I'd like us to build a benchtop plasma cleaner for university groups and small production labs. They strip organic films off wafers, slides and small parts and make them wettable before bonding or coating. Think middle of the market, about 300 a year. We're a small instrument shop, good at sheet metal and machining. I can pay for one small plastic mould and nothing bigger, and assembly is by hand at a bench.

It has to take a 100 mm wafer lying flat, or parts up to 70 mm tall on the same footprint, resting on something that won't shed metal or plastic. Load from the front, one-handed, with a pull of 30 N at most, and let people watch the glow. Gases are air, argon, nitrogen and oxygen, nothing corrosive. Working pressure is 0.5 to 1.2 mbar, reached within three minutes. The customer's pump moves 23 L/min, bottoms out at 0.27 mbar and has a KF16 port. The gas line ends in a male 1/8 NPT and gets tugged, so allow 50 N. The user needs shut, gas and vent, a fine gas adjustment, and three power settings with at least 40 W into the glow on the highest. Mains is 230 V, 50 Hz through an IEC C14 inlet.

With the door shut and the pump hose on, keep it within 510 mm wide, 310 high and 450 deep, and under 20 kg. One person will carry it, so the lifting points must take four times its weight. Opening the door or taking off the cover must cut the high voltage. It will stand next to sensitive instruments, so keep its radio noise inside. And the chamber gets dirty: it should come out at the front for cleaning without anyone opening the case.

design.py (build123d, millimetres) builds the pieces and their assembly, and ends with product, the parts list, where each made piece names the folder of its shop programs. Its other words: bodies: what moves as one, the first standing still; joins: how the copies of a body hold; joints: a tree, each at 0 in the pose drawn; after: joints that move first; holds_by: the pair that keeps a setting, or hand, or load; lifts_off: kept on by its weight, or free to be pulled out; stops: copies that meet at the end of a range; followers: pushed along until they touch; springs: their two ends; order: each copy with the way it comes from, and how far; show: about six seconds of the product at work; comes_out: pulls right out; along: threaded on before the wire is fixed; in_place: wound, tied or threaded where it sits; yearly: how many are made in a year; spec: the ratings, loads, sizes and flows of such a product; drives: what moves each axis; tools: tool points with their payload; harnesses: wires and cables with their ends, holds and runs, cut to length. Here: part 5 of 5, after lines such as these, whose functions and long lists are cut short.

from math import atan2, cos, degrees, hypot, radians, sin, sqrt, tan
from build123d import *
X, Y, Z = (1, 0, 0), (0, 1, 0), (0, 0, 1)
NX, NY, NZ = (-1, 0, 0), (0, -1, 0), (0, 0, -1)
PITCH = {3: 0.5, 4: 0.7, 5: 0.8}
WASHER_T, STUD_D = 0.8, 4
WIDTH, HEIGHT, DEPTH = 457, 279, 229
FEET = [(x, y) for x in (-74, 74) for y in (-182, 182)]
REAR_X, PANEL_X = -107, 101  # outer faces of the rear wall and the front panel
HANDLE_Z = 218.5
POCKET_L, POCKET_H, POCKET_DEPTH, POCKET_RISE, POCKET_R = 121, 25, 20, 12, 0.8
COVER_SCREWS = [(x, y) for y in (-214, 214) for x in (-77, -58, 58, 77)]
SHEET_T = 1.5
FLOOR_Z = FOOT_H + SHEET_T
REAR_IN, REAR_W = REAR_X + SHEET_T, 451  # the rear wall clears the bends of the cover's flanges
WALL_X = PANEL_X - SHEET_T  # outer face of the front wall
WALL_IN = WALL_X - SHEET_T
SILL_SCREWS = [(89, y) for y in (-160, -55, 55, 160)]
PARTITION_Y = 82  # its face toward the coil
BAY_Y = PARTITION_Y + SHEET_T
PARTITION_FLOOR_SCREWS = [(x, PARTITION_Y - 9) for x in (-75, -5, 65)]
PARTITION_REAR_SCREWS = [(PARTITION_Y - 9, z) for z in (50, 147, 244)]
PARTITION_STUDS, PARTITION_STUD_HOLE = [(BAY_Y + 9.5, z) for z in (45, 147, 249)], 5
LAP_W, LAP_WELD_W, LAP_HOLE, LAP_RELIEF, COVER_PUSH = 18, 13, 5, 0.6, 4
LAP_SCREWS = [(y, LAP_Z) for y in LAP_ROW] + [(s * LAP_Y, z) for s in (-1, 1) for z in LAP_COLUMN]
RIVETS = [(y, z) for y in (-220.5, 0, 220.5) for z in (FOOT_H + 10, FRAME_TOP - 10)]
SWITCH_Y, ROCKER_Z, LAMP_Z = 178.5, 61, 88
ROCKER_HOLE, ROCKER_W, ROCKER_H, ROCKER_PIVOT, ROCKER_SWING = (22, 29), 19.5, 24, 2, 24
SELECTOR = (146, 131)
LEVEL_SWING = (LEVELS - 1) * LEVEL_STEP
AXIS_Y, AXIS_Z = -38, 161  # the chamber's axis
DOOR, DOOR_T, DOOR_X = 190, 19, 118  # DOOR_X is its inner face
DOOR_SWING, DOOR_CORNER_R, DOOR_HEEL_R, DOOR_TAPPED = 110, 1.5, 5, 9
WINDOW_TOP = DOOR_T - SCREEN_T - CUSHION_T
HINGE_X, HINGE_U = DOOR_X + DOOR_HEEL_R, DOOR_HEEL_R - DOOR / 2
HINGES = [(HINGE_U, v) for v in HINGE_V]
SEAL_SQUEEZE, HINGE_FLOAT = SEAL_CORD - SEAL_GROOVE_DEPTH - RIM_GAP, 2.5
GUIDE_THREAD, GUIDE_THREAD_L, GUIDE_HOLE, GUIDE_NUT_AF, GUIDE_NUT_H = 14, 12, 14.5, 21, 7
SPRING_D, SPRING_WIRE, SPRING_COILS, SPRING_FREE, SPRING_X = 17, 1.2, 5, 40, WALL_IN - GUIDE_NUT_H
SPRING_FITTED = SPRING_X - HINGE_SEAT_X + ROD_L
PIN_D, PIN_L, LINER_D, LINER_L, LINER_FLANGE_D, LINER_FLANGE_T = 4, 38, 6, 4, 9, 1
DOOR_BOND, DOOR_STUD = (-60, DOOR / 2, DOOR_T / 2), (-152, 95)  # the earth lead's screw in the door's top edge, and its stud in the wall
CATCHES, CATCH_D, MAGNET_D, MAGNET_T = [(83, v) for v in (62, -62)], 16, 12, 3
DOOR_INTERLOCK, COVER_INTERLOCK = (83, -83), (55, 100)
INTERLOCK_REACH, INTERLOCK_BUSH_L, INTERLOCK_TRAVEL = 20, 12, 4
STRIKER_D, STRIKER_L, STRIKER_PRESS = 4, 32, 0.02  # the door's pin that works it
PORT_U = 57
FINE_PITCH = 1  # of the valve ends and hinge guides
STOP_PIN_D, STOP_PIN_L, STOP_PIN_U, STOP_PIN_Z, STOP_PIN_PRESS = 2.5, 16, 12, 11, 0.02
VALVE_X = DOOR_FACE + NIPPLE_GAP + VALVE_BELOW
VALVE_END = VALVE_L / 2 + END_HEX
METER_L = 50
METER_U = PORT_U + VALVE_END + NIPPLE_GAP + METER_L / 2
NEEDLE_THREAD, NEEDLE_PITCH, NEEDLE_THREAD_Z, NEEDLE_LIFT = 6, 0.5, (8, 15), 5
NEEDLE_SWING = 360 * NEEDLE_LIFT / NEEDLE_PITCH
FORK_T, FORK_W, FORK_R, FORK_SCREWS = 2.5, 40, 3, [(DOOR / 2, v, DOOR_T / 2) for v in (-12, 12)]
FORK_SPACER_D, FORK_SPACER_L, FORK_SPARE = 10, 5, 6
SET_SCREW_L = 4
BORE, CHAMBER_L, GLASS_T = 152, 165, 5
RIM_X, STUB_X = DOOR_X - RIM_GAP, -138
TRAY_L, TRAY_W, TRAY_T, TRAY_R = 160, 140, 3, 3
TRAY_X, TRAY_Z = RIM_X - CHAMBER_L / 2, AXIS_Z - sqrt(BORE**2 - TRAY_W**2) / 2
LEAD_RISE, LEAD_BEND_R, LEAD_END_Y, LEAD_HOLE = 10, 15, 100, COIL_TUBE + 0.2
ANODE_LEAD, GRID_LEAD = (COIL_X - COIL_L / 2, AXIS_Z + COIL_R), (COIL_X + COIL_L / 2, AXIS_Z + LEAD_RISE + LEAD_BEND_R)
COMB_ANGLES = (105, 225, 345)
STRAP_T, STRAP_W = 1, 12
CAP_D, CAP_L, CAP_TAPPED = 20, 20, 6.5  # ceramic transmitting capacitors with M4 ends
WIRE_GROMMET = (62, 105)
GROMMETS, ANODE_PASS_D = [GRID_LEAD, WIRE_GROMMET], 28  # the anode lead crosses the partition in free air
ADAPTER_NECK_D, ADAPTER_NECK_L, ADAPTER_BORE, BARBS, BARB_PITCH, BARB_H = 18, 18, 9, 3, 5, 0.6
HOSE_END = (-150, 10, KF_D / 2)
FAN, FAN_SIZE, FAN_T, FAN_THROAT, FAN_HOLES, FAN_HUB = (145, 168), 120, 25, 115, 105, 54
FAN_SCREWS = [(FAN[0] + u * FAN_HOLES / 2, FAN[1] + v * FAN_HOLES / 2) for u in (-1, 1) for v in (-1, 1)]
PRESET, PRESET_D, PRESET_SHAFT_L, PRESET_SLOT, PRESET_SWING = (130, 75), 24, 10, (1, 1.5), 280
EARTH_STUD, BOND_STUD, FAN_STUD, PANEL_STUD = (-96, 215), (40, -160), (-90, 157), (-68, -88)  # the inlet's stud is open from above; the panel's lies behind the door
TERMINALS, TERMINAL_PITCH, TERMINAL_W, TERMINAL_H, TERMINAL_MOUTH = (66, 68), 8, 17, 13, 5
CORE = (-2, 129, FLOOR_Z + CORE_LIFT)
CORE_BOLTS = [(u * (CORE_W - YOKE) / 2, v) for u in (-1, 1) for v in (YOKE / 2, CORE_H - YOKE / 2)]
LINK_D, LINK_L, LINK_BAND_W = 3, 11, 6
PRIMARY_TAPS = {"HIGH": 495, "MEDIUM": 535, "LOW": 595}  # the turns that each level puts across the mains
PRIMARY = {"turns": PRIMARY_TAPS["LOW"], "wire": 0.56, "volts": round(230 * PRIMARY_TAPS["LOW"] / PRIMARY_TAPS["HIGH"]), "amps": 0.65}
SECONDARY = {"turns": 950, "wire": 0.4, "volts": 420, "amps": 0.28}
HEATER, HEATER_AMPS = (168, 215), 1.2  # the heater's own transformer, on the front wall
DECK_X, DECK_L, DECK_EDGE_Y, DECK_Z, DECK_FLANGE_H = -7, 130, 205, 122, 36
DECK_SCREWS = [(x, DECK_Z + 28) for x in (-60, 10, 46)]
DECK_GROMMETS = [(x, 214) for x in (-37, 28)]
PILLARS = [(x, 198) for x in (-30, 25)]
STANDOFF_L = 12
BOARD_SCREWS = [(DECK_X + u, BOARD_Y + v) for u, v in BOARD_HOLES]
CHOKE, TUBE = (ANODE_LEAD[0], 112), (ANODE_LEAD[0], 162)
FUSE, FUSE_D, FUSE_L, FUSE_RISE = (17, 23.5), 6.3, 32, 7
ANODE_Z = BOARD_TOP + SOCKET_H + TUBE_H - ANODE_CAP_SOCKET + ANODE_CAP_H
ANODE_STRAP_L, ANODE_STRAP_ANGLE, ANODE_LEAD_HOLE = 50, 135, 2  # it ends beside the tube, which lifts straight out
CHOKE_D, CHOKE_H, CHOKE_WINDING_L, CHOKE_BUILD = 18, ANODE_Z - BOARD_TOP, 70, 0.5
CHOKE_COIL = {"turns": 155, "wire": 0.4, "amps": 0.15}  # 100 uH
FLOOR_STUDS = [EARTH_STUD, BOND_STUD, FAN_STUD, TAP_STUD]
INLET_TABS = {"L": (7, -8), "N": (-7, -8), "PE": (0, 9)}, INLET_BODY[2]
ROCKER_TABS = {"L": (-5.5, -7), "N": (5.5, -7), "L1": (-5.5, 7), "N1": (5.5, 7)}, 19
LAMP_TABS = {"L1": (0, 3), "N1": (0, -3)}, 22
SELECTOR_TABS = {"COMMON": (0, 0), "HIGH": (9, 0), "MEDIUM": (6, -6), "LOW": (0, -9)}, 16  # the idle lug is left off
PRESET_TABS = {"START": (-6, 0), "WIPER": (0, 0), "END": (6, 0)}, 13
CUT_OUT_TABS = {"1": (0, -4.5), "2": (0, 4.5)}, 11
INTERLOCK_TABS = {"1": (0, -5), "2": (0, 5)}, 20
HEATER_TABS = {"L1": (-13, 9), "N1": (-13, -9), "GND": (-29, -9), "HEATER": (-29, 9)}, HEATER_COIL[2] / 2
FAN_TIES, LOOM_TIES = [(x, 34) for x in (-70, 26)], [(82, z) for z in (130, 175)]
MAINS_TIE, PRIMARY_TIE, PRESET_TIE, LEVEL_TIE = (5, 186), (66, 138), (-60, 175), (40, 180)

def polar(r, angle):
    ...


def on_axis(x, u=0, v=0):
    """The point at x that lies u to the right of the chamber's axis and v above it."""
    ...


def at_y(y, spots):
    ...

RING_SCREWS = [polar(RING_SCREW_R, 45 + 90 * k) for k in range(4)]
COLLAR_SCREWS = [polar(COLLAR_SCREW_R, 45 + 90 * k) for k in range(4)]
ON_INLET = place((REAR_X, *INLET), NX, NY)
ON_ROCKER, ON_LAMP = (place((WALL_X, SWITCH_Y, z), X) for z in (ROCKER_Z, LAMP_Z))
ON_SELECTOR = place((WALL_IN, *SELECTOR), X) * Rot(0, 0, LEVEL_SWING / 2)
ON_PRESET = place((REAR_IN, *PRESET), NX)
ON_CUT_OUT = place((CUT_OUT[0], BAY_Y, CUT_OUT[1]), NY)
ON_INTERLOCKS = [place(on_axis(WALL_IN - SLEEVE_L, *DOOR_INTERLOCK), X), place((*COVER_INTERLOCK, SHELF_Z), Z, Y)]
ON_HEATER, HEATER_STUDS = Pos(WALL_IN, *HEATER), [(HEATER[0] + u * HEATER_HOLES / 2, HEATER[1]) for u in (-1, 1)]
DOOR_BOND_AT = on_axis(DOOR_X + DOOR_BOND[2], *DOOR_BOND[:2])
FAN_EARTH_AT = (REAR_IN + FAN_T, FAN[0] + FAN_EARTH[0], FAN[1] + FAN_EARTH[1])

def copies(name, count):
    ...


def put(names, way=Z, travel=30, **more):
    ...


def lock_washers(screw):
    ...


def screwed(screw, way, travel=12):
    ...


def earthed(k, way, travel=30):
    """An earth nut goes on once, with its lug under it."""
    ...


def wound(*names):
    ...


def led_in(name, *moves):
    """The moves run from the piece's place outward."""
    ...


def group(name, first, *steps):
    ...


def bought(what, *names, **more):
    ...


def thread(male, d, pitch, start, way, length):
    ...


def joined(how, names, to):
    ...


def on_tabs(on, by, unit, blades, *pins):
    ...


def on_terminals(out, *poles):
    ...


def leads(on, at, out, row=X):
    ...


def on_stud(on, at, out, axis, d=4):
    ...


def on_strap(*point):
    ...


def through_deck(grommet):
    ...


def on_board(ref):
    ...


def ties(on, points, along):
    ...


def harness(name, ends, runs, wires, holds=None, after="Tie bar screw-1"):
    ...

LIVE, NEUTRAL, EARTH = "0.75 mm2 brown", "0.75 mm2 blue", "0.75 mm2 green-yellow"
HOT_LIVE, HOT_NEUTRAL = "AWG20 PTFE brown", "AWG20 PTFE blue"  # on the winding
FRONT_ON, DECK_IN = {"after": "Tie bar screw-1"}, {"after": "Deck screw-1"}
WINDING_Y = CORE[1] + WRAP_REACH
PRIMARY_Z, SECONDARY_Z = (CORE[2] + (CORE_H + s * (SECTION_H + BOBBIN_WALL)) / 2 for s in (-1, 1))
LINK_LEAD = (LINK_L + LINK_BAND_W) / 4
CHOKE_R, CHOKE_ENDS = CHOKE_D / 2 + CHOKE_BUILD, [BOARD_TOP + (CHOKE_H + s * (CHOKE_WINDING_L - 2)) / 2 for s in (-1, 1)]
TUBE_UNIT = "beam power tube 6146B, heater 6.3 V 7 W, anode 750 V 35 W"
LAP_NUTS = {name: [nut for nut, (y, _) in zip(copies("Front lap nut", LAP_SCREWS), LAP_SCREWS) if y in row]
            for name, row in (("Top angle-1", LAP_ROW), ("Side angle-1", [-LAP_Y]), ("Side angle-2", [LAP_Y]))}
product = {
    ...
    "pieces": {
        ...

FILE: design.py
        **{name: {"bought": f"ceramic transmitting capacitor {value} 5 kV, M4 ends", "material": "ceramic steatite", "finish": "#c8683c paint", "grams": 22,
                  "threads": [thread(False, 4, PITCH[4], (0, 0, 0), Z, CAP_TAPPED), thread(False, 4, PITCH[4], (0, 0, CAP_L), NZ, CAP_TAPPED)]}
           for name, value in (("Tank capacitor", "25 pF"), ("Blocking capacitor", "1000 pF"))},
        **bought("carbon composition resistor 47 ohm 2 W", "Damping resistor", material="bakelite", finish="#6b4226 plastic", grams=1.5),
        **bought(f"ceramic cartridge fuse {FUSE_D} x {FUSE_L}, F 250 mA, 1 kV", "Anode fuse", material="ceramic steatite", finish="white plastic", grams=2),
        **bought(f"tinned board clip for {FUSE_D} fuses", "Fuse clip", material="phosphor bronze", finish="zinc steel", grams=0.7, flexible=True),
        **bought("ceramic octal tube socket for boards", "Tube socket", material="ceramic steatite", finish="white plastic", grams=20),
        **bought(TUBE_UNIT, "Power tube", material="steel", finish="dark grey paint", grams=40),
        **bought(TUBE_UNIT, "Power tube envelope", material="glass", finish="clear", grams=25),

        **bought("CLINCH M4", "Foot nut", "Partition floor nut", "Partition rear nut", "Sill nut", "Cover nut", "Angle floor nut", "Support nut", "Core foot nut", "Deck nut",
                 "Front lap nut", "Rear lap nut"),
        **bought("CLINCH M3", "Inlet nut", "Terminal nut", "Cut-out nut"),
        **bought("STUD M4x10", "Earth stud", "Front stud", "Panel stud", "Door stud"),
        **bought(f"STANDOFF M3x{STANDOFF_L}", "Standoff"),
        **bought("ISO7045 M4x6", "Capacitor screw", "Fan earth screw"),
        **bought("ISO7045 M4x8", "Partition floor screw", "Partition rear screw", "Sill screw", "Cover screw", "Angle floor screw", "Core foot screw", "Deck screw",
                 "Door earth screw"),
        **bought("ISO7045 M4x10", "Tie bar screw", "Pillar screw", "Pillar foot screw", "Hinge screw"),
        **bought("ISO7045 M4x12", "Foot screw", "Support screw", "Catch screw", "Choke screw"),
        **bought("ISO7045 M4x16", "Valve fork screw"),
        **bought("ISO7045 M4x35", "Fan screw"),
        **bought("ISO4762 M4x60", "Core bolt"),
        **bought("ISO7045 M3x6", "Board screw", "Anode screw", "Cut-out screw"),
        **bought("ISO7045 M3x8", "Inlet screw", "Terminal screw"),
        **bought("ISO7045 M3x10", "Collar screw"),
        **bought("ISO7045 M3x16", "Comb screw"),
        **bought("ISO7380 M3x12", "Window screw"),
        **bought("ISO7380 M4x8", "Front lap screw", "Rear lap screw"),
        **bought("ISO10642 M3x10", "Strike screw"),
        **bought(f"ISO4026 M3x{SET_SCREW_L}", "Set screw", material="stainless steel 304", finish="stainless steel"),
        **bought("ISO4026 M3x8", "Level knob screw"),
        **bought("TAPPING 2.9x9.5", "Handle screw"),
        **bought("ROD M4x16", "Choke stud"),
        **bought("ISO4032 M4", "Earth nut"),
        **bought("ISO10511 M4", "Front stud nut", "Fan nut", "Core bolt nut", "Heater transformer nut"),
        **bought("ISO4035 M12x1", "Lamp nut"),
        **bought(f"ISO4035 M{GUIDE_THREAD}x{FINE_PITCH}", "Guide nut"),
        **bought(f"ISO2338 {STRIKER_D}x{STRIKER_L}", "Interlock pin", material="stainless steel 304", finish="stainless steel"),
        **bought(f"round spacer 4.3 x {FORK_SPACER_D} x {FORK_SPACER_L}", "Fork spacer", material="stainless steel 304", finish="stainless steel", grams=2.5),
        **bought("serrated lock washer 4.3, DIN 6798 A", "Earth washer", "Lock washer", material="steel", finish="zinc steel", grams=0.2),
        **bought(f"hardened dowel pin ISO 8734 C1, {STOP_PIN_D} x {STOP_PIN_L}", "Stop pin", material="stainless steel 420", finish="stainless steel", grams=0.6),
        **bought("blind rivet 3.2 x 6, dome head, ISO 15977", "Panel rivet", material="aluminium", finish="#5f6467 paint", grams=0.2, set=True),
    },
    "bodies": {
        "frame": ["Chassis-1"],  # the cover interlock's plunger moves only when the cover is off, and stays with the frame
        "hinge": ["Hinge bar-1", *[c for name in ("Hinge block", "Hinge rod", "Hinge screw") for c in copies(name, 2)], *copies("Hinge bush", 4), *lock_washers("Hinge screw")],
        "door": ["Door-1", "Door seal-1", "Interlock pin-1", "Earth washer-7", "Door earth screw-1", "Door knob-1", "Window seal-1", "Window-1", "Window cushion-1",
                 "Window screen-1", "Window ring-1", *copies("Window screw", RING_SCREWS), "Valve body-1", "Gland-1", "Metering body-1", "Needle seat-1", "Needle gland-1",
                 "Valve fork-1", *lock_washers("Valve fork screw"),
                 *[c for name in ("Hinge pin", "Strike", "Strike screw", "Nipple", "Valve seat", "Seat seal", "Valve end", "End seal", "Thrust washer", "Stem seal",
                                  "Stop pin", "Fork spacer", "Valve fork screw") for c in copies(name, 2)]],
        "valve lever": ["Valve lever-1", "Valve stem-1", "Valve ball-1", "Set screw-1"],
        "needle": ["Needle-1", "Needle knob-1", "Set screw-2"],
        "tray": ["Tray-1", "Wafer-1"],
        "level knob": ["Level knob-1", "Level switch shaft-1", "Level knob screw-1"],
        "preset shaft": ["Power preset shaft-1"],
        "rocker": ["Mains rocker-1"],
        "door plunger": ["Interlock plunger-1"],
        "fan rotor": ["Fan rotor-1"],
    },
    # Set screws, hinge pins, door knob, strike screws and foot screws take thread-locking compound, and the pipe threads PTFE tape.
    # Self-clinching nuts, studs and standoffs are drawn without the knurl that holds them, and the bushes without their oversize
    "joins": [
        *joined("press", [*copies("Foot nut", FEET), *copies("Earth stud", FLOOR_STUDS), *copies("Inlet nut", 2), *copies("Rear lap nut", LAP_SCREWS)], "Chassis-1"),
        *[join for name, nuts in LAP_NUTS.items() for join in joined("press", nuts, name)],
        *joined("press", [*copies("Partition floor nut", PARTITION_FLOOR_SCREWS), *copies("Partition rear nut", PARTITION_REAR_SCREWS),
                          *copies("Deck nut", DECK_SCREWS), *copies("Terminal nut", 2), *copies("Cut-out nut", 2)], "Partition-1"),
        *joined("press", [*copies("Sill nut", SILL_SCREWS), *copies("Front stud", 6), "Door stud-1"], "Front wall-1"),
        *joined("press", copies("Standoff", BOARD_SCREWS), "Deck-1"),
        *[[nut, f"Cover bracket-{k // 4 + 1}", "press"] for k, nut in enumerate(copies("Cover nut", COVER_SCREWS))],
        *[[f"{nut}-{k + 1}", f"{sheet}-{k // 2 + 1}", "press"] for k in range(4)
          for nut, sheet in (("Angle floor nut", "Support angle"), ("Support nut", "Support angle"), ("Core foot nut", "Core frame"))],
        *[[f"{bush}-{k + 1}", f"{eye}-{k // 2 + 1}", "press"] for k in range(4) for bush, eye in (("Hinge bush", "Hinge block"), ("Guide bush", "Hinge guide"))],
        *[[f"Hinge rod-{k}", f"Hinge block-{k}", "press"] for k in (1, 2)],
        ["Interlock pin-1", "Door-1", "press"],
        *joined("press", copies("Stop pin", 2), "Valve body-1"),
        ["Needle seat-1", "Metering body-1", "press"],
        ["Panel stud-1", "Front panel-1", "press"],
        *joined("weld", [*copies("Cover bracket", 2), *LAP_NUTS], "Cover-1"),  # spot welds
        *joined("solder", ["Tap strap-1", "Coil lug-1", *copies("Tank strap", 2)], "RF coil-1"),
        ["Damping resistor-1", "Anode strap-1", "solder"],
        *joined("glue", ["Bobbin-1", "Winding wrap-1"], "Primary winding-1"),  # varnish
        *joined("glue", ["Bobbin-1", "Winding wrap-2"], "Anode winding-1"),
        *joined("glue", ["Winding wrap-1", "Thermal link-1"], "Link band-1"),
        ["E core-1", "I core-1", "glue"],  # varnish
        ["Choke winding-1", "Choke former-1", "glue"],  # varnish
        *[[f"Support pad-{k}", f"Chamber support-{k}", "glue"] for k in (1, 2)],  # contact adhesive
        *[[f"Catch magnet-{k}", f"Catch post-{k}", "glue"] for k in (1, 2)],
        ["Wafer-1", "Tray-1", "rests"],
        ["Mains switch-1", "Front wall-1", "snap"],
        *joined("solder", ["Tube socket-1", *copies("Fuse clip", 2)], "Oscillator board-1"),
        *joined("clamp", copies("Fuse clip", 2), "Anode fuse-1"),
        ["Power tube-1", "Tube socket-1", "press"],  # the socket's spring contacts grip the pins
        *joined("press", ["Chamber-1", "Pump adapter-1"], "Vacuum hose-1"),  # pushed on by hand, and drawn tight by the clamps
        *joined("clamp", copies("Hose clamp", 2), "Vacuum hose-1"),
    ],
    "joints": [
        {"name": "hinge float", "type": "slide", "on": "frame", "moves": "hinge", "at": on_axis(PANEL_X, *HINGES[0]), "axis": X, "range": [0, HINGE_FLOAT],
         "holds_by": "load"},  # the seal lifts it, and the air's pressure on the door takes it back
        {"name": "door", "type": "hinge", "on": "hinge", "moves": "door", "at": on_axis(HINGE_X, HINGE_U), "axis": NZ, "range": [0, DOOR_SWING],
         "holds_by": ["Catch magnet-1", "Strike-1"]},
        {"name": "three-way valve", "type": "hinge", "on": "door", "moves": "valve lever", "at": on_axis(VALVE_X, PORT_U), "axis": X, "range": [-90, 90],
         "holds_by": ["Valve seat-1", "Valve ball-1"]},  # -90 vents, 0 is shut, 90 lets gas in
        {"name": "metering valve", "type": "screw", "on": "door", "moves": "needle", "at": on_axis(VALVE_X, METER_U), "axis": Z, "pitch": NEEDLE_PITCH,
         "range": [0, NEEDLE_SWING], "holds_by": ["Stem seal-2", "Needle-1"]},
        {"name": "tray", "type": "slide", "on": "frame", "moves": "tray", "at": (TRAY_X, AXIS_Y, TRAY_Z), "axis": X, "range": [0, CHAMBER_L],
         "after": {"door": DOOR_SWING}, "comes_out": True, "lifts_off": True},
        {"name": "RF level", "type": "hinge", "on": "frame", "moves": "level knob", "at": (PANEL_X, *SELECTOR), "axis": NX, "range": [0, LEVEL_SWING],
         "holds_by": ["Level switch-1", "Level switch shaft-1"]},
        {"name": "power preset", "type": "hinge", "on": "frame", "moves": "preset shaft", "at": (REAR_X, *PRESET), "axis": X,
         "range": [-PRESET_SWING / 2, PRESET_SWING / 2], "holds_by": ["Power preset-1", "Power preset shaft-1"]},
        {"name": "mains switch", "type": "hinge", "on": "frame", "moves": "rocker", "at": (WALL_X - ROCKER_PIVOT, SWITCH_Y, ROCKER_Z), "axis": Y,
         "range": [0, ROCKER_SWING], "holds_by": ["Mains switch-1", "Mains rocker-1"]},
        {"name": "door interlock", "type": "slide", "on": "frame", "moves": "door plunger", "at": on_axis(PANEL_X, *DOOR_INTERLOCK), "axis": X,
         "range": [0, INTERLOCK_TRAVEL]},
        {"name": "fan", "type": "hinge", "on": "frame", "moves": "fan rotor", "at": (REAR_IN, *FAN), "axis": X},
    ],
    "springs": [{"copy": f"Hinge spring-{k}", "from": ["frame", on_axis(SPRING_X, *p)], "to": ["hinge", on_axis(SPRING_X - SPRING_FITTED, *p)]}
                for k, p in enumerate(HINGES, 1)],
    "stops": [
        {"joint": "hinge float", "at": 0, "between": ["Hinge block-1", "Hinge guide-1"]},
        {"joint": "hinge float", "at": HINGE_FLOAT, "between": ["Hinge bar-1", "Hinge guide-1"]},
        {"joint": "door", "at": 0, "between": ["Strike-1", "Catch post-1"]},
        {"joint": "door", "at": DOOR_SWING, "between": ["Door-1", "Hinge block-1"]},
        {"joint": "three-way valve", "at": 90, "between": ["Valve lever-1", "Stop pin-2"]},
        {"joint": "three-way valve", "at": -90, "between": ["Valve lever-1", "Stop pin-1"]},
        {"joint": "metering valve", "at": 0, "between": ["Needle knob-1", "Needle gland-1"]},
        {"joint": "metering valve", "at": NEEDLE_SWING, "between": ["Needle-1", "Needle gland-1"]},
    ],
    "followers": [{"joint": "door interlock", "between": ["Interlock plunger-1", "Interlock pin-1"], "toward": 1}],
    "drives": [{"joint": "fan", "by": ["Fan case-1", "Fan rotor-1"], "rated": 0.015, "peak": 0.02, "speed": 2200 * 6, "brake": False}],
    "tools": [{"on": "Tray-1", "at": (TRAY_X, AXIS_Y, TRAY_Z + TRAY_T), "payload_kg": 0.3}],
    "harnesses": [
        harness("Earth",
                {"inlet": on_tabs("Mains inlet-1", "spade 6.3", ON_INLET, INLET_TABS, "PE"),
                 "stud": on_stud("Earth stud-1", (*EARTH_STUD, FLOOR_Z + WASHER_T), NY, Z)},
                [["inlet", 125, (-36, 174, 70), (-50, 166, 52), (-76, 172, 34), (-94, 188, 25), "stud"]],
                [["PE", "inlet.PE", "stud.1", EARTH]], after="Earth nut-1"),
        harness("Front bond",
                {"base": on_stud("Earth stud-2", (*BOND_STUD, FLOOR_Z + WASHER_T), X, Z),
                 "front": on_stud("Panel stud-1", on_axis(WALL_IN - WASHER_T, *PANEL_STUD), NZ, NX)},
                [["base", 95, (72, -150, 30), (91, -120, 42), "front"]],
                [["PE", "base.1", "front.1", EARTH]], after="Earth nut-5"),
        harness("Door bond",  # short and thick, since it also returns the door's RF current
                {"wall": on_stud("Door stud-1", on_axis(PANEL_X + WASHER_T, *DOOR_STUD), Y, X),
                 "door": on_stud("Door earth screw-1", (*DOOR_BOND_AT[:2], DOOR_BOND_AT[2] + WASHER_T), NY, Z)},
                [["wall", 75, "door"]],
                [["PE", "wall.1", "door.1", "4 mm2 flex green-yellow"]], after="Door earth screw-1"),
        harness("Fan earth",
                {"base": on_stud("Earth stud-3", (*FAN_STUD, FLOOR_Z + WASHER_T), X, Z),
                 "fan": on_stud("Fan earth screw-1", (FAN_EARTH_AT[0] + WASHER_T, *FAN_EARTH_AT[1:]), NY, X)},
                [["base", 112, (-70, 157, 38), (-77, 160, 100), "fan"]],
                [["PE", "base.1", "fan.1", EARTH]], after="Fan earth screw-1"),
        harness("Mains",
                {"inlet": on_tabs("Mains inlet-1", "spade 6.3", ON_INLET, INLET_TABS, "L", "N"),
                 "switch": on_tabs("Mains switch-1", "spade 6.3", ON_ROCKER, ROCKER_TABS, "L", "N")},
                [["inlet", 66, "tie 1", 70, "switch"]],
                [["L", "inlet.L", "switch.L", LIVE, 0.7], ["N", "inlet.N", "switch.N", NEUTRAL, 0.7]],
                ties("Chassis-1", [(*MAINS_TIE, FLOOR_Z + 2.5)], X)),

        harness("Switched mains",
                {"switch": on_tabs("Mains switch-1", "spade 6.3", ON_ROCKER, ROCKER_TABS, "L1", "N1") | FRONT_ON,
                 "lamp": on_tabs("Lamp body-1", "spade 4.8", ON_LAMP, LAMP_TABS) | FRONT_ON,
                 "heater": on_tabs("Heater transformer-1", "spade 4.8", ON_HEATER, HEATER_TABS, "L1", "N1") | FRONT_ON,
                 "block": on_terminals(Z, 1, 2, 3, 4),
                 "door": on_tabs("Interlock switch-1", "spade 4.8", ON_INTERLOCKS[0], INTERLOCK_TABS) | FRONT_ON,
                 "cover": on_tabs("Interlock switch-2", "spade 4.8", ON_INTERLOCKS[1], INTERLOCK_TABS),
                 "heat": on_tabs("Thermal cut-out-1", "spade 4.8", ON_CUT_OUT, CUT_OUT_TABS)},
                [["switch", 70, (38, 180, 80), "panel", 70, (72, 160, 104), "fork", 43, "block"],
                 ["lamp", 32, (48, 178, 95), "panel"],
                 ["panel", 90, (78, 182, 118), (85, 172, 150), "heater"],
                 {"via": ["fork", 135, *at_y(BAY_Y + 4, [WIRE_GROMMET]), *at_y(PARTITION_Y - 6, [WIRE_GROMMET]), (40, 68, 98), (16, 56, 84), "door"], "cover": "twisted"},
                 ["fork", 50, "tie 1", 46, "tie 2", 70, (86, 112, 202), "top", 54, (56, 120, 198), "cover"],
                 ["top", 105, (40, 142, 215), (18, 140, 240), "heat"]],
                [["L1", "switch.L1", "lamp.L1", LIVE, 0.15], ["N1", "switch.N1", "lamp.N1", NEUTRAL, 0.15],
                 ["L1", "lamp.L1", "heater.L1", LIVE, 0.15], ["N1", "lamp.N1", "heater.N1", NEUTRAL, 0.15],
                 ["L1", "heater.L1", "block.1", LIVE, 0.1], ["N1", "heater.N1", "block.2", NEUTRAL, 0.1],
                 ["L1", "switch.L1", "cover.1", LIVE, PRIMARY["amps"]], ["L2", "cover.2", "heat.1", LIVE, PRIMARY["amps"]],
                 ["L3", "heat.2", "door.1", LIVE, PRIMARY["amps"]], ["L4", "door.2", "block.3", LIVE, PRIMARY["amps"]],
                 ["N1", "switch.N1", "block.4", NEUTRAL, PRIMARY["amps"]]],
                {"panel": {"at": (58, SWITCH_Y, 108), "along": X}, "fork": {"at": (TERMINALS[0] + 2, 118, 105), "along": NY}, "top": {"at": (72, 132, 202), "along": NX},
                 **ties("Partition-1", at_y(BAY_Y + 2.5, LOOM_TIES), Z)}, after="Inlet screw-1"),
        harness("Fan leads",
                {"fan": leads("Fan case-1", (REAR_IN + FAN_T - 2, FAN[0] - 35, FAN[1] - FAN_SIZE / 2), NZ, Y), "block": on_terminals(NZ, 1, 2)},
                [["fan", 95, (-86, 95, 50), "tie 1", 97, "tie 2", 44, "block"]],
                [["L1", "fan.1", "block.1", "0.5 mm2 black", 0.1], ["N1", "fan.2", "block.2", "0.5 mm2 black", 0.1]],
                ties("Partition-1", at_y(BAY_Y + 2, FAN_TIES), X), after="Fan nut-1"),
        harness("Primary leads",
                {"link": leads("Thermal link-1", (CORE[0], WINDING_Y + LINK_D, PRIMARY_Z - LINK_LEAD), Y),
                 "winding": leads("Primary winding-1", (CORE[0] + 14, WINDING_Y + 1, PRIMARY_Z - LINK_LEAD), Y), "block": on_terminals(NZ, 3, 4)},
                [["link", 37, (8, 181, 51), "pair", 66, (56, 168, 38), "tie 1", 72, "block"], ["winding", 22, "pair"]],
                [["L4", "block.3", "link.1", HOT_LIVE, PRIMARY["amps"]], ["N1", "block.4", "winding.1", HOT_NEUTRAL, PRIMARY["amps"]]],
                {"pair": {"at": (28, 178, 51), "along": X}, **ties("Chassis-1", [(*PRIMARY_TIE, FLOOR_Z + 2.5)], NY)}, after="Core foot screw-1"),
        harness("Anode leads",
                {"winding": leads("Anode winding-1", (CORE[0] + 14, WINDING_Y, SECONDARY_Z), Y), "board": on_board("J1")},
                [["winding", 98, (13, 192, 84), (22, 210, 98), *through_deck(1)[::-1], "board"]],
                [[f"AC{k}", f"winding.{k}", f"board.{k}", "AWG20 PTFE red", SECONDARY["amps"]] for k in (1, 2)]),
        harness("Heater leads",
                {"heater": on_tabs("Heater transformer-1", "spade 4.8", ON_HEATER, HEATER_TABS, "GND", "HEATER"), "board": on_board("J2")},
                [{"via": ["heater", 48, "board"], "cover": "twisted"}],
                [[net, f"heater.{net}", f"board.{k}", "AWG20 PTFE white", HEATER_AMPS] for k, net in ((1, "GND"), (2, "HEATER"))]),
        harness("Level",  # each wire is hooked through its lug, soldered and sleeved
                {"link": leads("Thermal link-1", (CORE[0], WINDING_Y + LINK_D, PRIMARY_Z + LINK_LEAD), Y),
                 "winding": leads("Primary winding-1", (CORE[0] + 14, WINDING_Y + 1, PRIMARY_Z + 2 * LINK_LEAD), Y),
                 "switch": on_tabs("Level switch-1", "solder", ON_SELECTOR, SELECTOR_TABS)},
                [["winding", 36, (6, 180, 68), "rise", 65, (8, 181, 110), "tie 1", 60, (58, 174, 116), (64, 160, 122), "switch"], ["link", 36, (-2, 182, 66), "rise"]],
                [["L5", "link.1", "switch.COMMON", HOT_LIVE, PRIMARY["amps"]],
                 *[[tap, f"winding.{k}", f"switch.{tap}", f"AWG20 PTFE {colour}", PRIMARY["amps"]]
                   for k, (tap, colour) in enumerate(zip(PRIMARY_TAPS, ("orange", "black", "grey")), 1)]],
                {"rise": {"at": (CORE[0], 182, 86), "along": Z}, **ties("Deck-1", [(*LEVEL_TIE, DECK_Z - SHEET_T - 2)], X)}),
        harness("Preset",
                {"board": on_board("J6") | DECK_IN, "preset": on_tabs("Power preset-1", "solder", ON_PRESET, PRESET_TABS, "START", "WIPER")},
                [["board", 82, *through_deck(0), (-37, 202, 111), (-46, 193, 113), (-58, 186, 117), "tie 1", 92, (-60, 140, 104), (-66, 128, 82), "preset"]],
                [["TRIM", "board.1", "preset.START", "AWG22 PTFE white", 0.02], ["GND", "board.2", "preset.WIPER", "AWG22 PTFE black", 0.02]],
                {"tie 1": {"tie": "Deck-1", "at": (*PRESET_TIE, DECK_Z - SHEET_T - 2), "along": NY} | DECK_IN}, after="Bush nut-4"),
        harness("Feedback",
                {"board": on_board("J5"), "coil": {"on": "RF coil-1", "by": "solder", "at": (GRID_LEAD[0], LEAD_END_Y, GRID_LEAD[1]), "out": Y}},
                [["board", 65, (56, 110, 176), "coil"]],
                [["COIL", "board.1", "coil.1", "AWG18 PTFE white", 0.2]]),
        harness("Choke start",
                {"board": on_board("J4"), "choke": leads("Choke winding-1", (CHOKE[0] + CHOKE_R, CHOKE[1], CHOKE_ENDS[0]), X, Y)},
                [["board", 22, "choke"]],
                [["FEED", "board.1", "choke.1", "AWG26 PTFE red", CHOKE_COIL["amps"]]], after="Anode screw-1"),
        harness("Choke end",
                {"choke": leads("Choke winding-1", on_strap(CHOKE_R, 0, CHOKE_ENDS[1] - ANODE_Z), (*polar(1, ANODE_STRAP_ANGLE), 0), Z),
                 "strap": {"on": "Anode strap-1", "by": "solder", "at": on_strap(CHOKE_D, -STRAP_W / 3, 0), "out": NZ}},
                [["choke", 23, "strap"]],
                [["ANODE", "choke.1", "strap.1", "AWG26 PTFE red", CHOKE_COIL["amps"]]], after="Anode screw-1"),
        harness("Top cap lead",  # the cap lifts off on it once its set screw is slack
                {"strap": {"on": "Anode strap-1", "by": "solder", "at": on_strap(ANODE_STRAP_L, 0, STRAP_T), "out": Z},
                 "cap": on_stud("Anode screw-1", (*TUBE, ANODE_Z), NX, Z, 3)},
                [["strap", 42, "cap"]],
                [["ANODE", "strap.1", "cap.1", "AWG18 PTFE white", 0.5]], after="Anode screw-1"),
    ],
    "order": [
        {"put": ["Chassis-1"]},
        put(copies("Foot nut", FEET)),
        put(copies("Earth stud", FLOOR_STUDS), NZ, 12),
        put(copies("Inlet nut", 2) + copies("Rear lap nut", LAP_SCREWS), X),
        put(copies("Foot", FEET), NZ),
        put(copies("Foot screw", FEET), NZ),

        group("coil", "RF coil-1",
              group("tank", "Tank capacitor-1", put("Tank strap-1", NY), put("Capacitor screw-1", NY), put("Tank strap-2", Y), put("Capacitor screw-2", Y)),
              put("@tank", Y, 70),
              put("Coil lug-1", Y),
              put("Tap strap-1", NZ),
              *[put(name, (0, *polar(1, a))) for name, a in zip(("End comb-1", "Middle comb-1", "End comb-2"), COMB_ANGLES)],
              *[step for k, out, inward in ((1, NX, X), (2, X, NX)) for step in (
                  group(f"support {k}", f"Support angle-{k}",
                        put(copies("Angle floor nut", 2 * k)[-2:], Z, 8),
                        put(copies("Support nut", 2 * k)[-2:], inward),
                        put(f"Chamber support-{k}", out),
                        put(copies("Support screw", 2 * k)[-2:], out),
                        put(f"Support pad-{k}", out)),
                  put(f"@support {k}", out),
                  put(copies("Comb screw", 3 * k)[-3:], out))]),
        put("@coil", Z, 280),
        *[led_in(name, (0, 0, 12), (0, 130, 0), (0, 0, 260)) for name in ("Earth washer-4", "Earth nut-4")],

        group("partition", "Partition-1",
              put(copies("Partition floor nut", PARTITION_FLOOR_SCREWS), Z, 10),
              put(copies("Partition rear nut", PARTITION_REAR_SCREWS), X, 10),
              put([*copies("Deck nut", DECK_SCREWS), *copies("Terminal nut", 2), *copies("Cut-out nut", 2)], NY),
              put(copies("Grommet", GROMMETS), Y),
              put(["Terminal block-1", "Thermal cut-out-1"], Y),
              put(copies("Terminal screw", 2) + copies("Cut-out screw", 2), Y),
              put(["Interlock switch-2", "Interlock plunger-2"], NZ),
              put("Bush nut-3")),
        led_in("@partition", (0, 38, 0), (15, 0, 0), (0, 30, 280)),
        *screwed("Angle floor screw", NZ),
        *screwed("Partition floor screw", NZ),
        *screwed("Partition rear screw", NX),
        group("stub bush", "Stub bush-1", put("Stub bush nut-1", NX)),
        put("@stub bush", NX),
        put("Stub bush nut-2", X, 200),
        {"put": ["Power preset-1", "Power preset shaft-1"], "path": [(15, 0, 0), (0, 120, 0)]},
        put("Bush nut-4", NX),
        {"put": ["Fan case-1", "Fan rotor-1"], "path": [(8, 0, 0), (0, 150, 0)]},
        put("Fan guard-1", NX),
        put(copies("Fan screw", FAN_SCREWS), NX, 40),
        put(copies("Fan nut", FAN_SCREWS), X),
        *earthed(3, Z, 12),
        put("Earth washer-8", X),
        put("Fan earth screw-1", X),

        group("transformer", "Bobbin-1",
              *wound("Primary winding-1", "Winding wrap-1", "Anode winding-1", "Winding wrap-2"),
              put("Thermal link-1", Y),
              *wound("Link band-1"),
              put("E core-1", Z, 70),
              put("I core-1", NZ),
              *[step for k, way in ((1, Y), (2, NY)) for step in (
                  group(f"core frame {k}", f"Core frame-{k}", put(copies("Core foot nut", 2 * k)[-2:])),
                  put(f"@core frame {k}", way))],
              put(copies("Core bolt washer", CORE_BOLTS), NY),
              put(copies("Core bolt", CORE_BOLTS), NY, 60),
              put(copies("Core bolt nut", CORE_BOLTS), Y)),
        put("@transformer", Y, 150),
        *screwed("Core foot screw", NZ),

        group("oscillator", "Deck-1",
              put(copies("Standoff", BOARD_SCREWS), NZ),
              put(copies("Deck grommet", DECK_GROMMETS)),
              put(copies("Deck pillar", PILLARS), NZ),
              *screwed("Pillar screw", Z),
              group("board", "Oscillator board-1",
                    put(["Tube socket-1", *copies("Fuse clip", 2)]),
                    put("Anode fuse-1"),
                    group("choke", "Choke former-1", {"put": ["Choke winding-1"], "in_place": "wound"}, put("Choke stud-1")),
                    put("@choke"),
                    put("Choke screw-1", NZ)),
              put("@board", Z, 40),
              put(copies("Board screw", BOARD_SCREWS)),
              put(["Power tube-1", "Power tube envelope-1"], Z, 120),
              put("Anode cap-1"),
              put("Set screw-3", X),
              group("anode strap", "Anode strap-1", put("Damping resistor-1")),
              put("@anode strap"),
              put("Anode screw-1"),
              put("Blocking capacitor-1")),
        put("@oscillator", Y, 150),
        put("Capacitor screw-3"),
        *screwed("Deck screw", Y),
        *screwed("Pillar foot screw", NZ),
        put("Mains inlet-1", NX, 60),
        put(copies("Inlet screw", 2), NX),
        *earthed(1, Z, 270),

        group("front", "Front wall-1",
              put(copies("Sill nut", SILL_SCREWS)),
              put(copies("Front stud", 6), X),
              put("Door stud-1", NX),
              group("panel", "Front panel-1", put("Panel stud-1", X)),
              put("@panel", X),
              put(copies("Panel rivet", RIVETS), X),
              put("Tie bar-1", NX),
              put("Heater transformer-1", NX),
              put(copies("Heater transformer nut", HEATER_STUDS), NX, 45),
              put("Interlock sleeve-1", NX),
              put(["Interlock switch-1", "Interlock plunger-1"], NX),
              put(["Level switch-1", "Level switch shaft-1"], NX),
              put(copies("Bush nut", 2), X),
              put("Level knob-1", X),
              put("Level knob screw-1", (0, *polar(1, LEVEL_SWING / 2 - 90))),
              put(["Lamp body-1", "Lamp lens-1"], X, 40),
              put("Lamp nut-1", NX, 40),
              put(["Mains switch-1", "Mains rocker-1"], X, 40),
              *[step for k in (1, 2) for step in (
                  group(f"guide {k}", f"Hinge guide-{k}", put(f"Guide bush-{2 * k - 1}", X), put(f"Guide bush-{2 * k}", NX)),
                  put(f"@guide {k}", X, 40))],
              put(copies("Guide nut", HINGES), NX, 40),
              put("Collar-1", X),
              put(copies("Collar screw", COLLAR_SCREWS), NX),
              put(copies("Catch post", CATCHES), X),
              *screwed("Catch screw", NX, 15),
              put(copies("Catch magnet", CATCHES), X)),
        put("@front", X, 220),
        *screwed("Sill screw", NZ),
        *[led_in(name, (-10, 0, 0), (0, 25, 0), (0, 0, 250)) for name in copies("Front stud nut", PARTITION_STUDS)],
        *screwed("Tie bar screw", NX),
        *earthed(2, Z, 270),
        *earthed(5, NX),

        put("Chamber-1", X, 270),
        group("hose", "Vacuum hose-1", put("Hose clamp-1", X), put("Hose clamp-2", NY), put("Pump adapter-1", NY)),
        put("@hose", NX, 40),
        group("tray", "Tray-1", put("Wafer-1")),
        put("@tray", X, 180),

        group("door", "Door-1",
              put("Door seal-1", NX),
              put(copies("Strike", CATCHES), NX),
              put(copies("Strike screw", CATCHES), NX),
              put("Interlock pin-1", NX),
              *[put(f"Window{part}-1", X) for part in (" seal", "", " cushion", " screen", " ring")],
              put(copies("Window screw", RING_SCREWS), X),
              put("Nipple-1", X),
              group("three-way valve", "Valve body-1",
                    put("Valve stem-1", X),
                    put("Valve ball-1", Y),
                    *[step for k, out, inward in ((1, NY, Y), (2, Y, NY)) for step in (
                        put(f"Valve seat-{k}", out),
                        put(f"Seat seal-{k}", out),
                        group(f"valve end {k}", f"Valve end-{k}", put(f"End seal-{k}", inward)),
                        put(f"@valve end {k}", out))],
                    put("Thrust washer-1", X),
                    put("Stem seal-1", X),
                    put("Gland-1", X),
                    put(copies("Stop pin", 2), X),
                    put("Valve lever-1", X),
                    put("Set screw-1", NY)),
              put("@three-way valve", X),
              put("Nipple-2", Y),
              group("metering valve", "Metering body-1",
                    put("Needle seat-1", Z, 40), put("Needle-1", Z, 40), put("Thrust washer-2"), put("Stem seal-2"), put("Needle gland-1"),
                    put("Needle knob-1"), put("Set screw-2", NY)),
              put("@metering valve", Y),
              put(copies("Fork spacer", FORK_SCREWS), Y),
              put("Valve fork-1", NX, 60),
              *screwed("Valve fork screw", Y),
              put("Door knob-1", X),
              *[step for k, way in ((1, NZ), (2, Z)) for step in (
                  group(f"hinge {k}", f"Hinge block-{k}", put(f"Hinge rod-{k}", NX), put(f"Hinge bush-{2 * k - 1}", NZ), put(f"Hinge bush-{2 * k}")),
                  put(f"@hinge {k}", NY),
                  put(f"Hinge pin-{k}", way, PIN_L + 2))]),
        put("@door", X, 60),
        *[led_in(name, (-30, 0, 0), (0, -130, 0)) for name in (*copies("Hinge spring", HINGES), "Hinge bar-1")],
        *screwed("Hinge screw", NX),
        *earthed(6, X),
        put("Earth washer-7"),
        put("Door earth screw-1"),

        group("cover", "Cover-1",
              *[step for k, inward in ((1, Y), (2, NY)) for step in (
                  group(f"bracket {k}", f"Cover bracket-{k}", put(copies("Cover nut", 4 * k)[-4:])),
                  put(f"@bracket {k}", inward))],
              *[step for k, ((name, nuts), inward) in enumerate(zip(LAP_NUTS.items(), (NZ, Y, NY)), 1) for step in (
                  group(f"lap angle {k}", name, put(nuts, NX)),
                  put(f"@lap angle {k}", inward))],
              *[step for k, out, inward in ((1, NY, Y), (2, Y, NY)) for step in (
                  put(f"Handle-{k}", out),
                  put(f"Handle clamp-{k}", inward),
                  put(copies("Handle screw", 2 * k)[-2:], inward))]),
        led_in("@cover", (-COVER_PUSH, 0, 0), (0, 0, 280)),
        put(copies("Front lap screw", LAP_SCREWS), X),
        put(copies("Rear lap screw", LAP_SCREWS), NX),
        *screwed("Cover screw", NZ),
    ],
    "show": [
        {"move": {"mains switch": ROCKER_SWING, "three-way valve": -90, "hinge float": SEAL_SQUEEZE}, "seconds": 0.5},
        {"move": {"door": DOOR_SWING}, "seconds": 1.1},
        {"move": {"tray": 70}, "seconds": 0.6},
        {"move": {"tray": 0}, "seconds": 0.6},
        {"move": {"door": 0, "three-way valve": 0}, "seconds": 1.1},
        {"move": {"hinge float": 0}, "seconds": 0.2},
        {"move": {"three-way valve": 90, "metering valve": 580}, "seconds": 0.8},
        {"move": {"mains switch": 0}, "seconds": 0.2},
        {"move": {"RF level": LEVEL_SWING, "fan": 1080}, "light": True, "seconds": 0.6, "steady": True},
        {"move": {"fan": 3600}, "light": True, "seconds": 1.4, "steady": True},
    ],
    "spec": {
        "size": [None, WIDTH, HEIGHT],  # the case, without the handles' rims
        "grams": 16800,
        "volts": 230,
        "watts": 150,  # the rated input; it draws about 115 W for 45 W of RF
        "vacuum": ["Chamber-1", "Door-1", "Window-1"],
        "mbar": 0.27,
        "meets": ["air plasma", "O2 plasma", "Ar plasma", "N2 plasma"],
        "wetted": ["Chamber-1", "Tray-1", "Door-1", "Door seal-1", "Window-1", "Window seal-1"],  # by the plasma; gas also passes valves and hose
        "wafer": 100,
        "loads": [
            *[{"on": f"Handle-{k}", "newtons": 330, "way": Z, "at": (0, s * (WIDTH - POCKET_DEPTH) / 2, HANDLE_Z + POCKET_H / 2)}
              for k, s in ((1, -1), (2, 1))],  # together four times its weight
            {"on": "Window-1", "newtons": 260, "way": NX, "at": on_axis(DOOR_X + WINDOW_TOP)},  # the air's pressure inside its seal
            {"in": "Chamber-1", "bar": 1},  # the air presses from outside
        ],
        "mates": [
            ["Pump adapter-1", "KF16 flange", (HOSE_END[0], HOSE_END[1] - ADAPTER_NECK_L, HOSE_END[2]), NY],
            ["Metering body-1", "1/8 NPT", on_axis(VALVE_X, METER_U + METER_L / 2), Y],  # both ports are straight NPSC, for a male NPT
            ["Valve end-1", "1/8 NPT", on_axis(VALVE_X, PORT_U - VALVE_END), NY],
            ["Chamber-1", "tube 12.7", on_axis(STUB_X), NX],
            ["Mains inlet-1", "IEC 60320 C14"],
        ],
        "flows": [
            {"of": "gas", "bar": 1, "in": on_axis(VALVE_X, METER_U + METER_L / 2 - 3), "out": HOSE_END,
             "open": {"three-way valve": 90, "metering valve": NEEDLE_SWING}, "shut": {"three-way valve": 0}, "bore": 1},
            {"of": "air", "bar": 1, "in": on_axis(VALVE_X, PORT_U - VALVE_END + 3), "out": HOSE_END,
             "open": {"three-way valve": -90}, "shut": {"three-way valve": 0}, "bore": 2.5},
        ],
    },
}
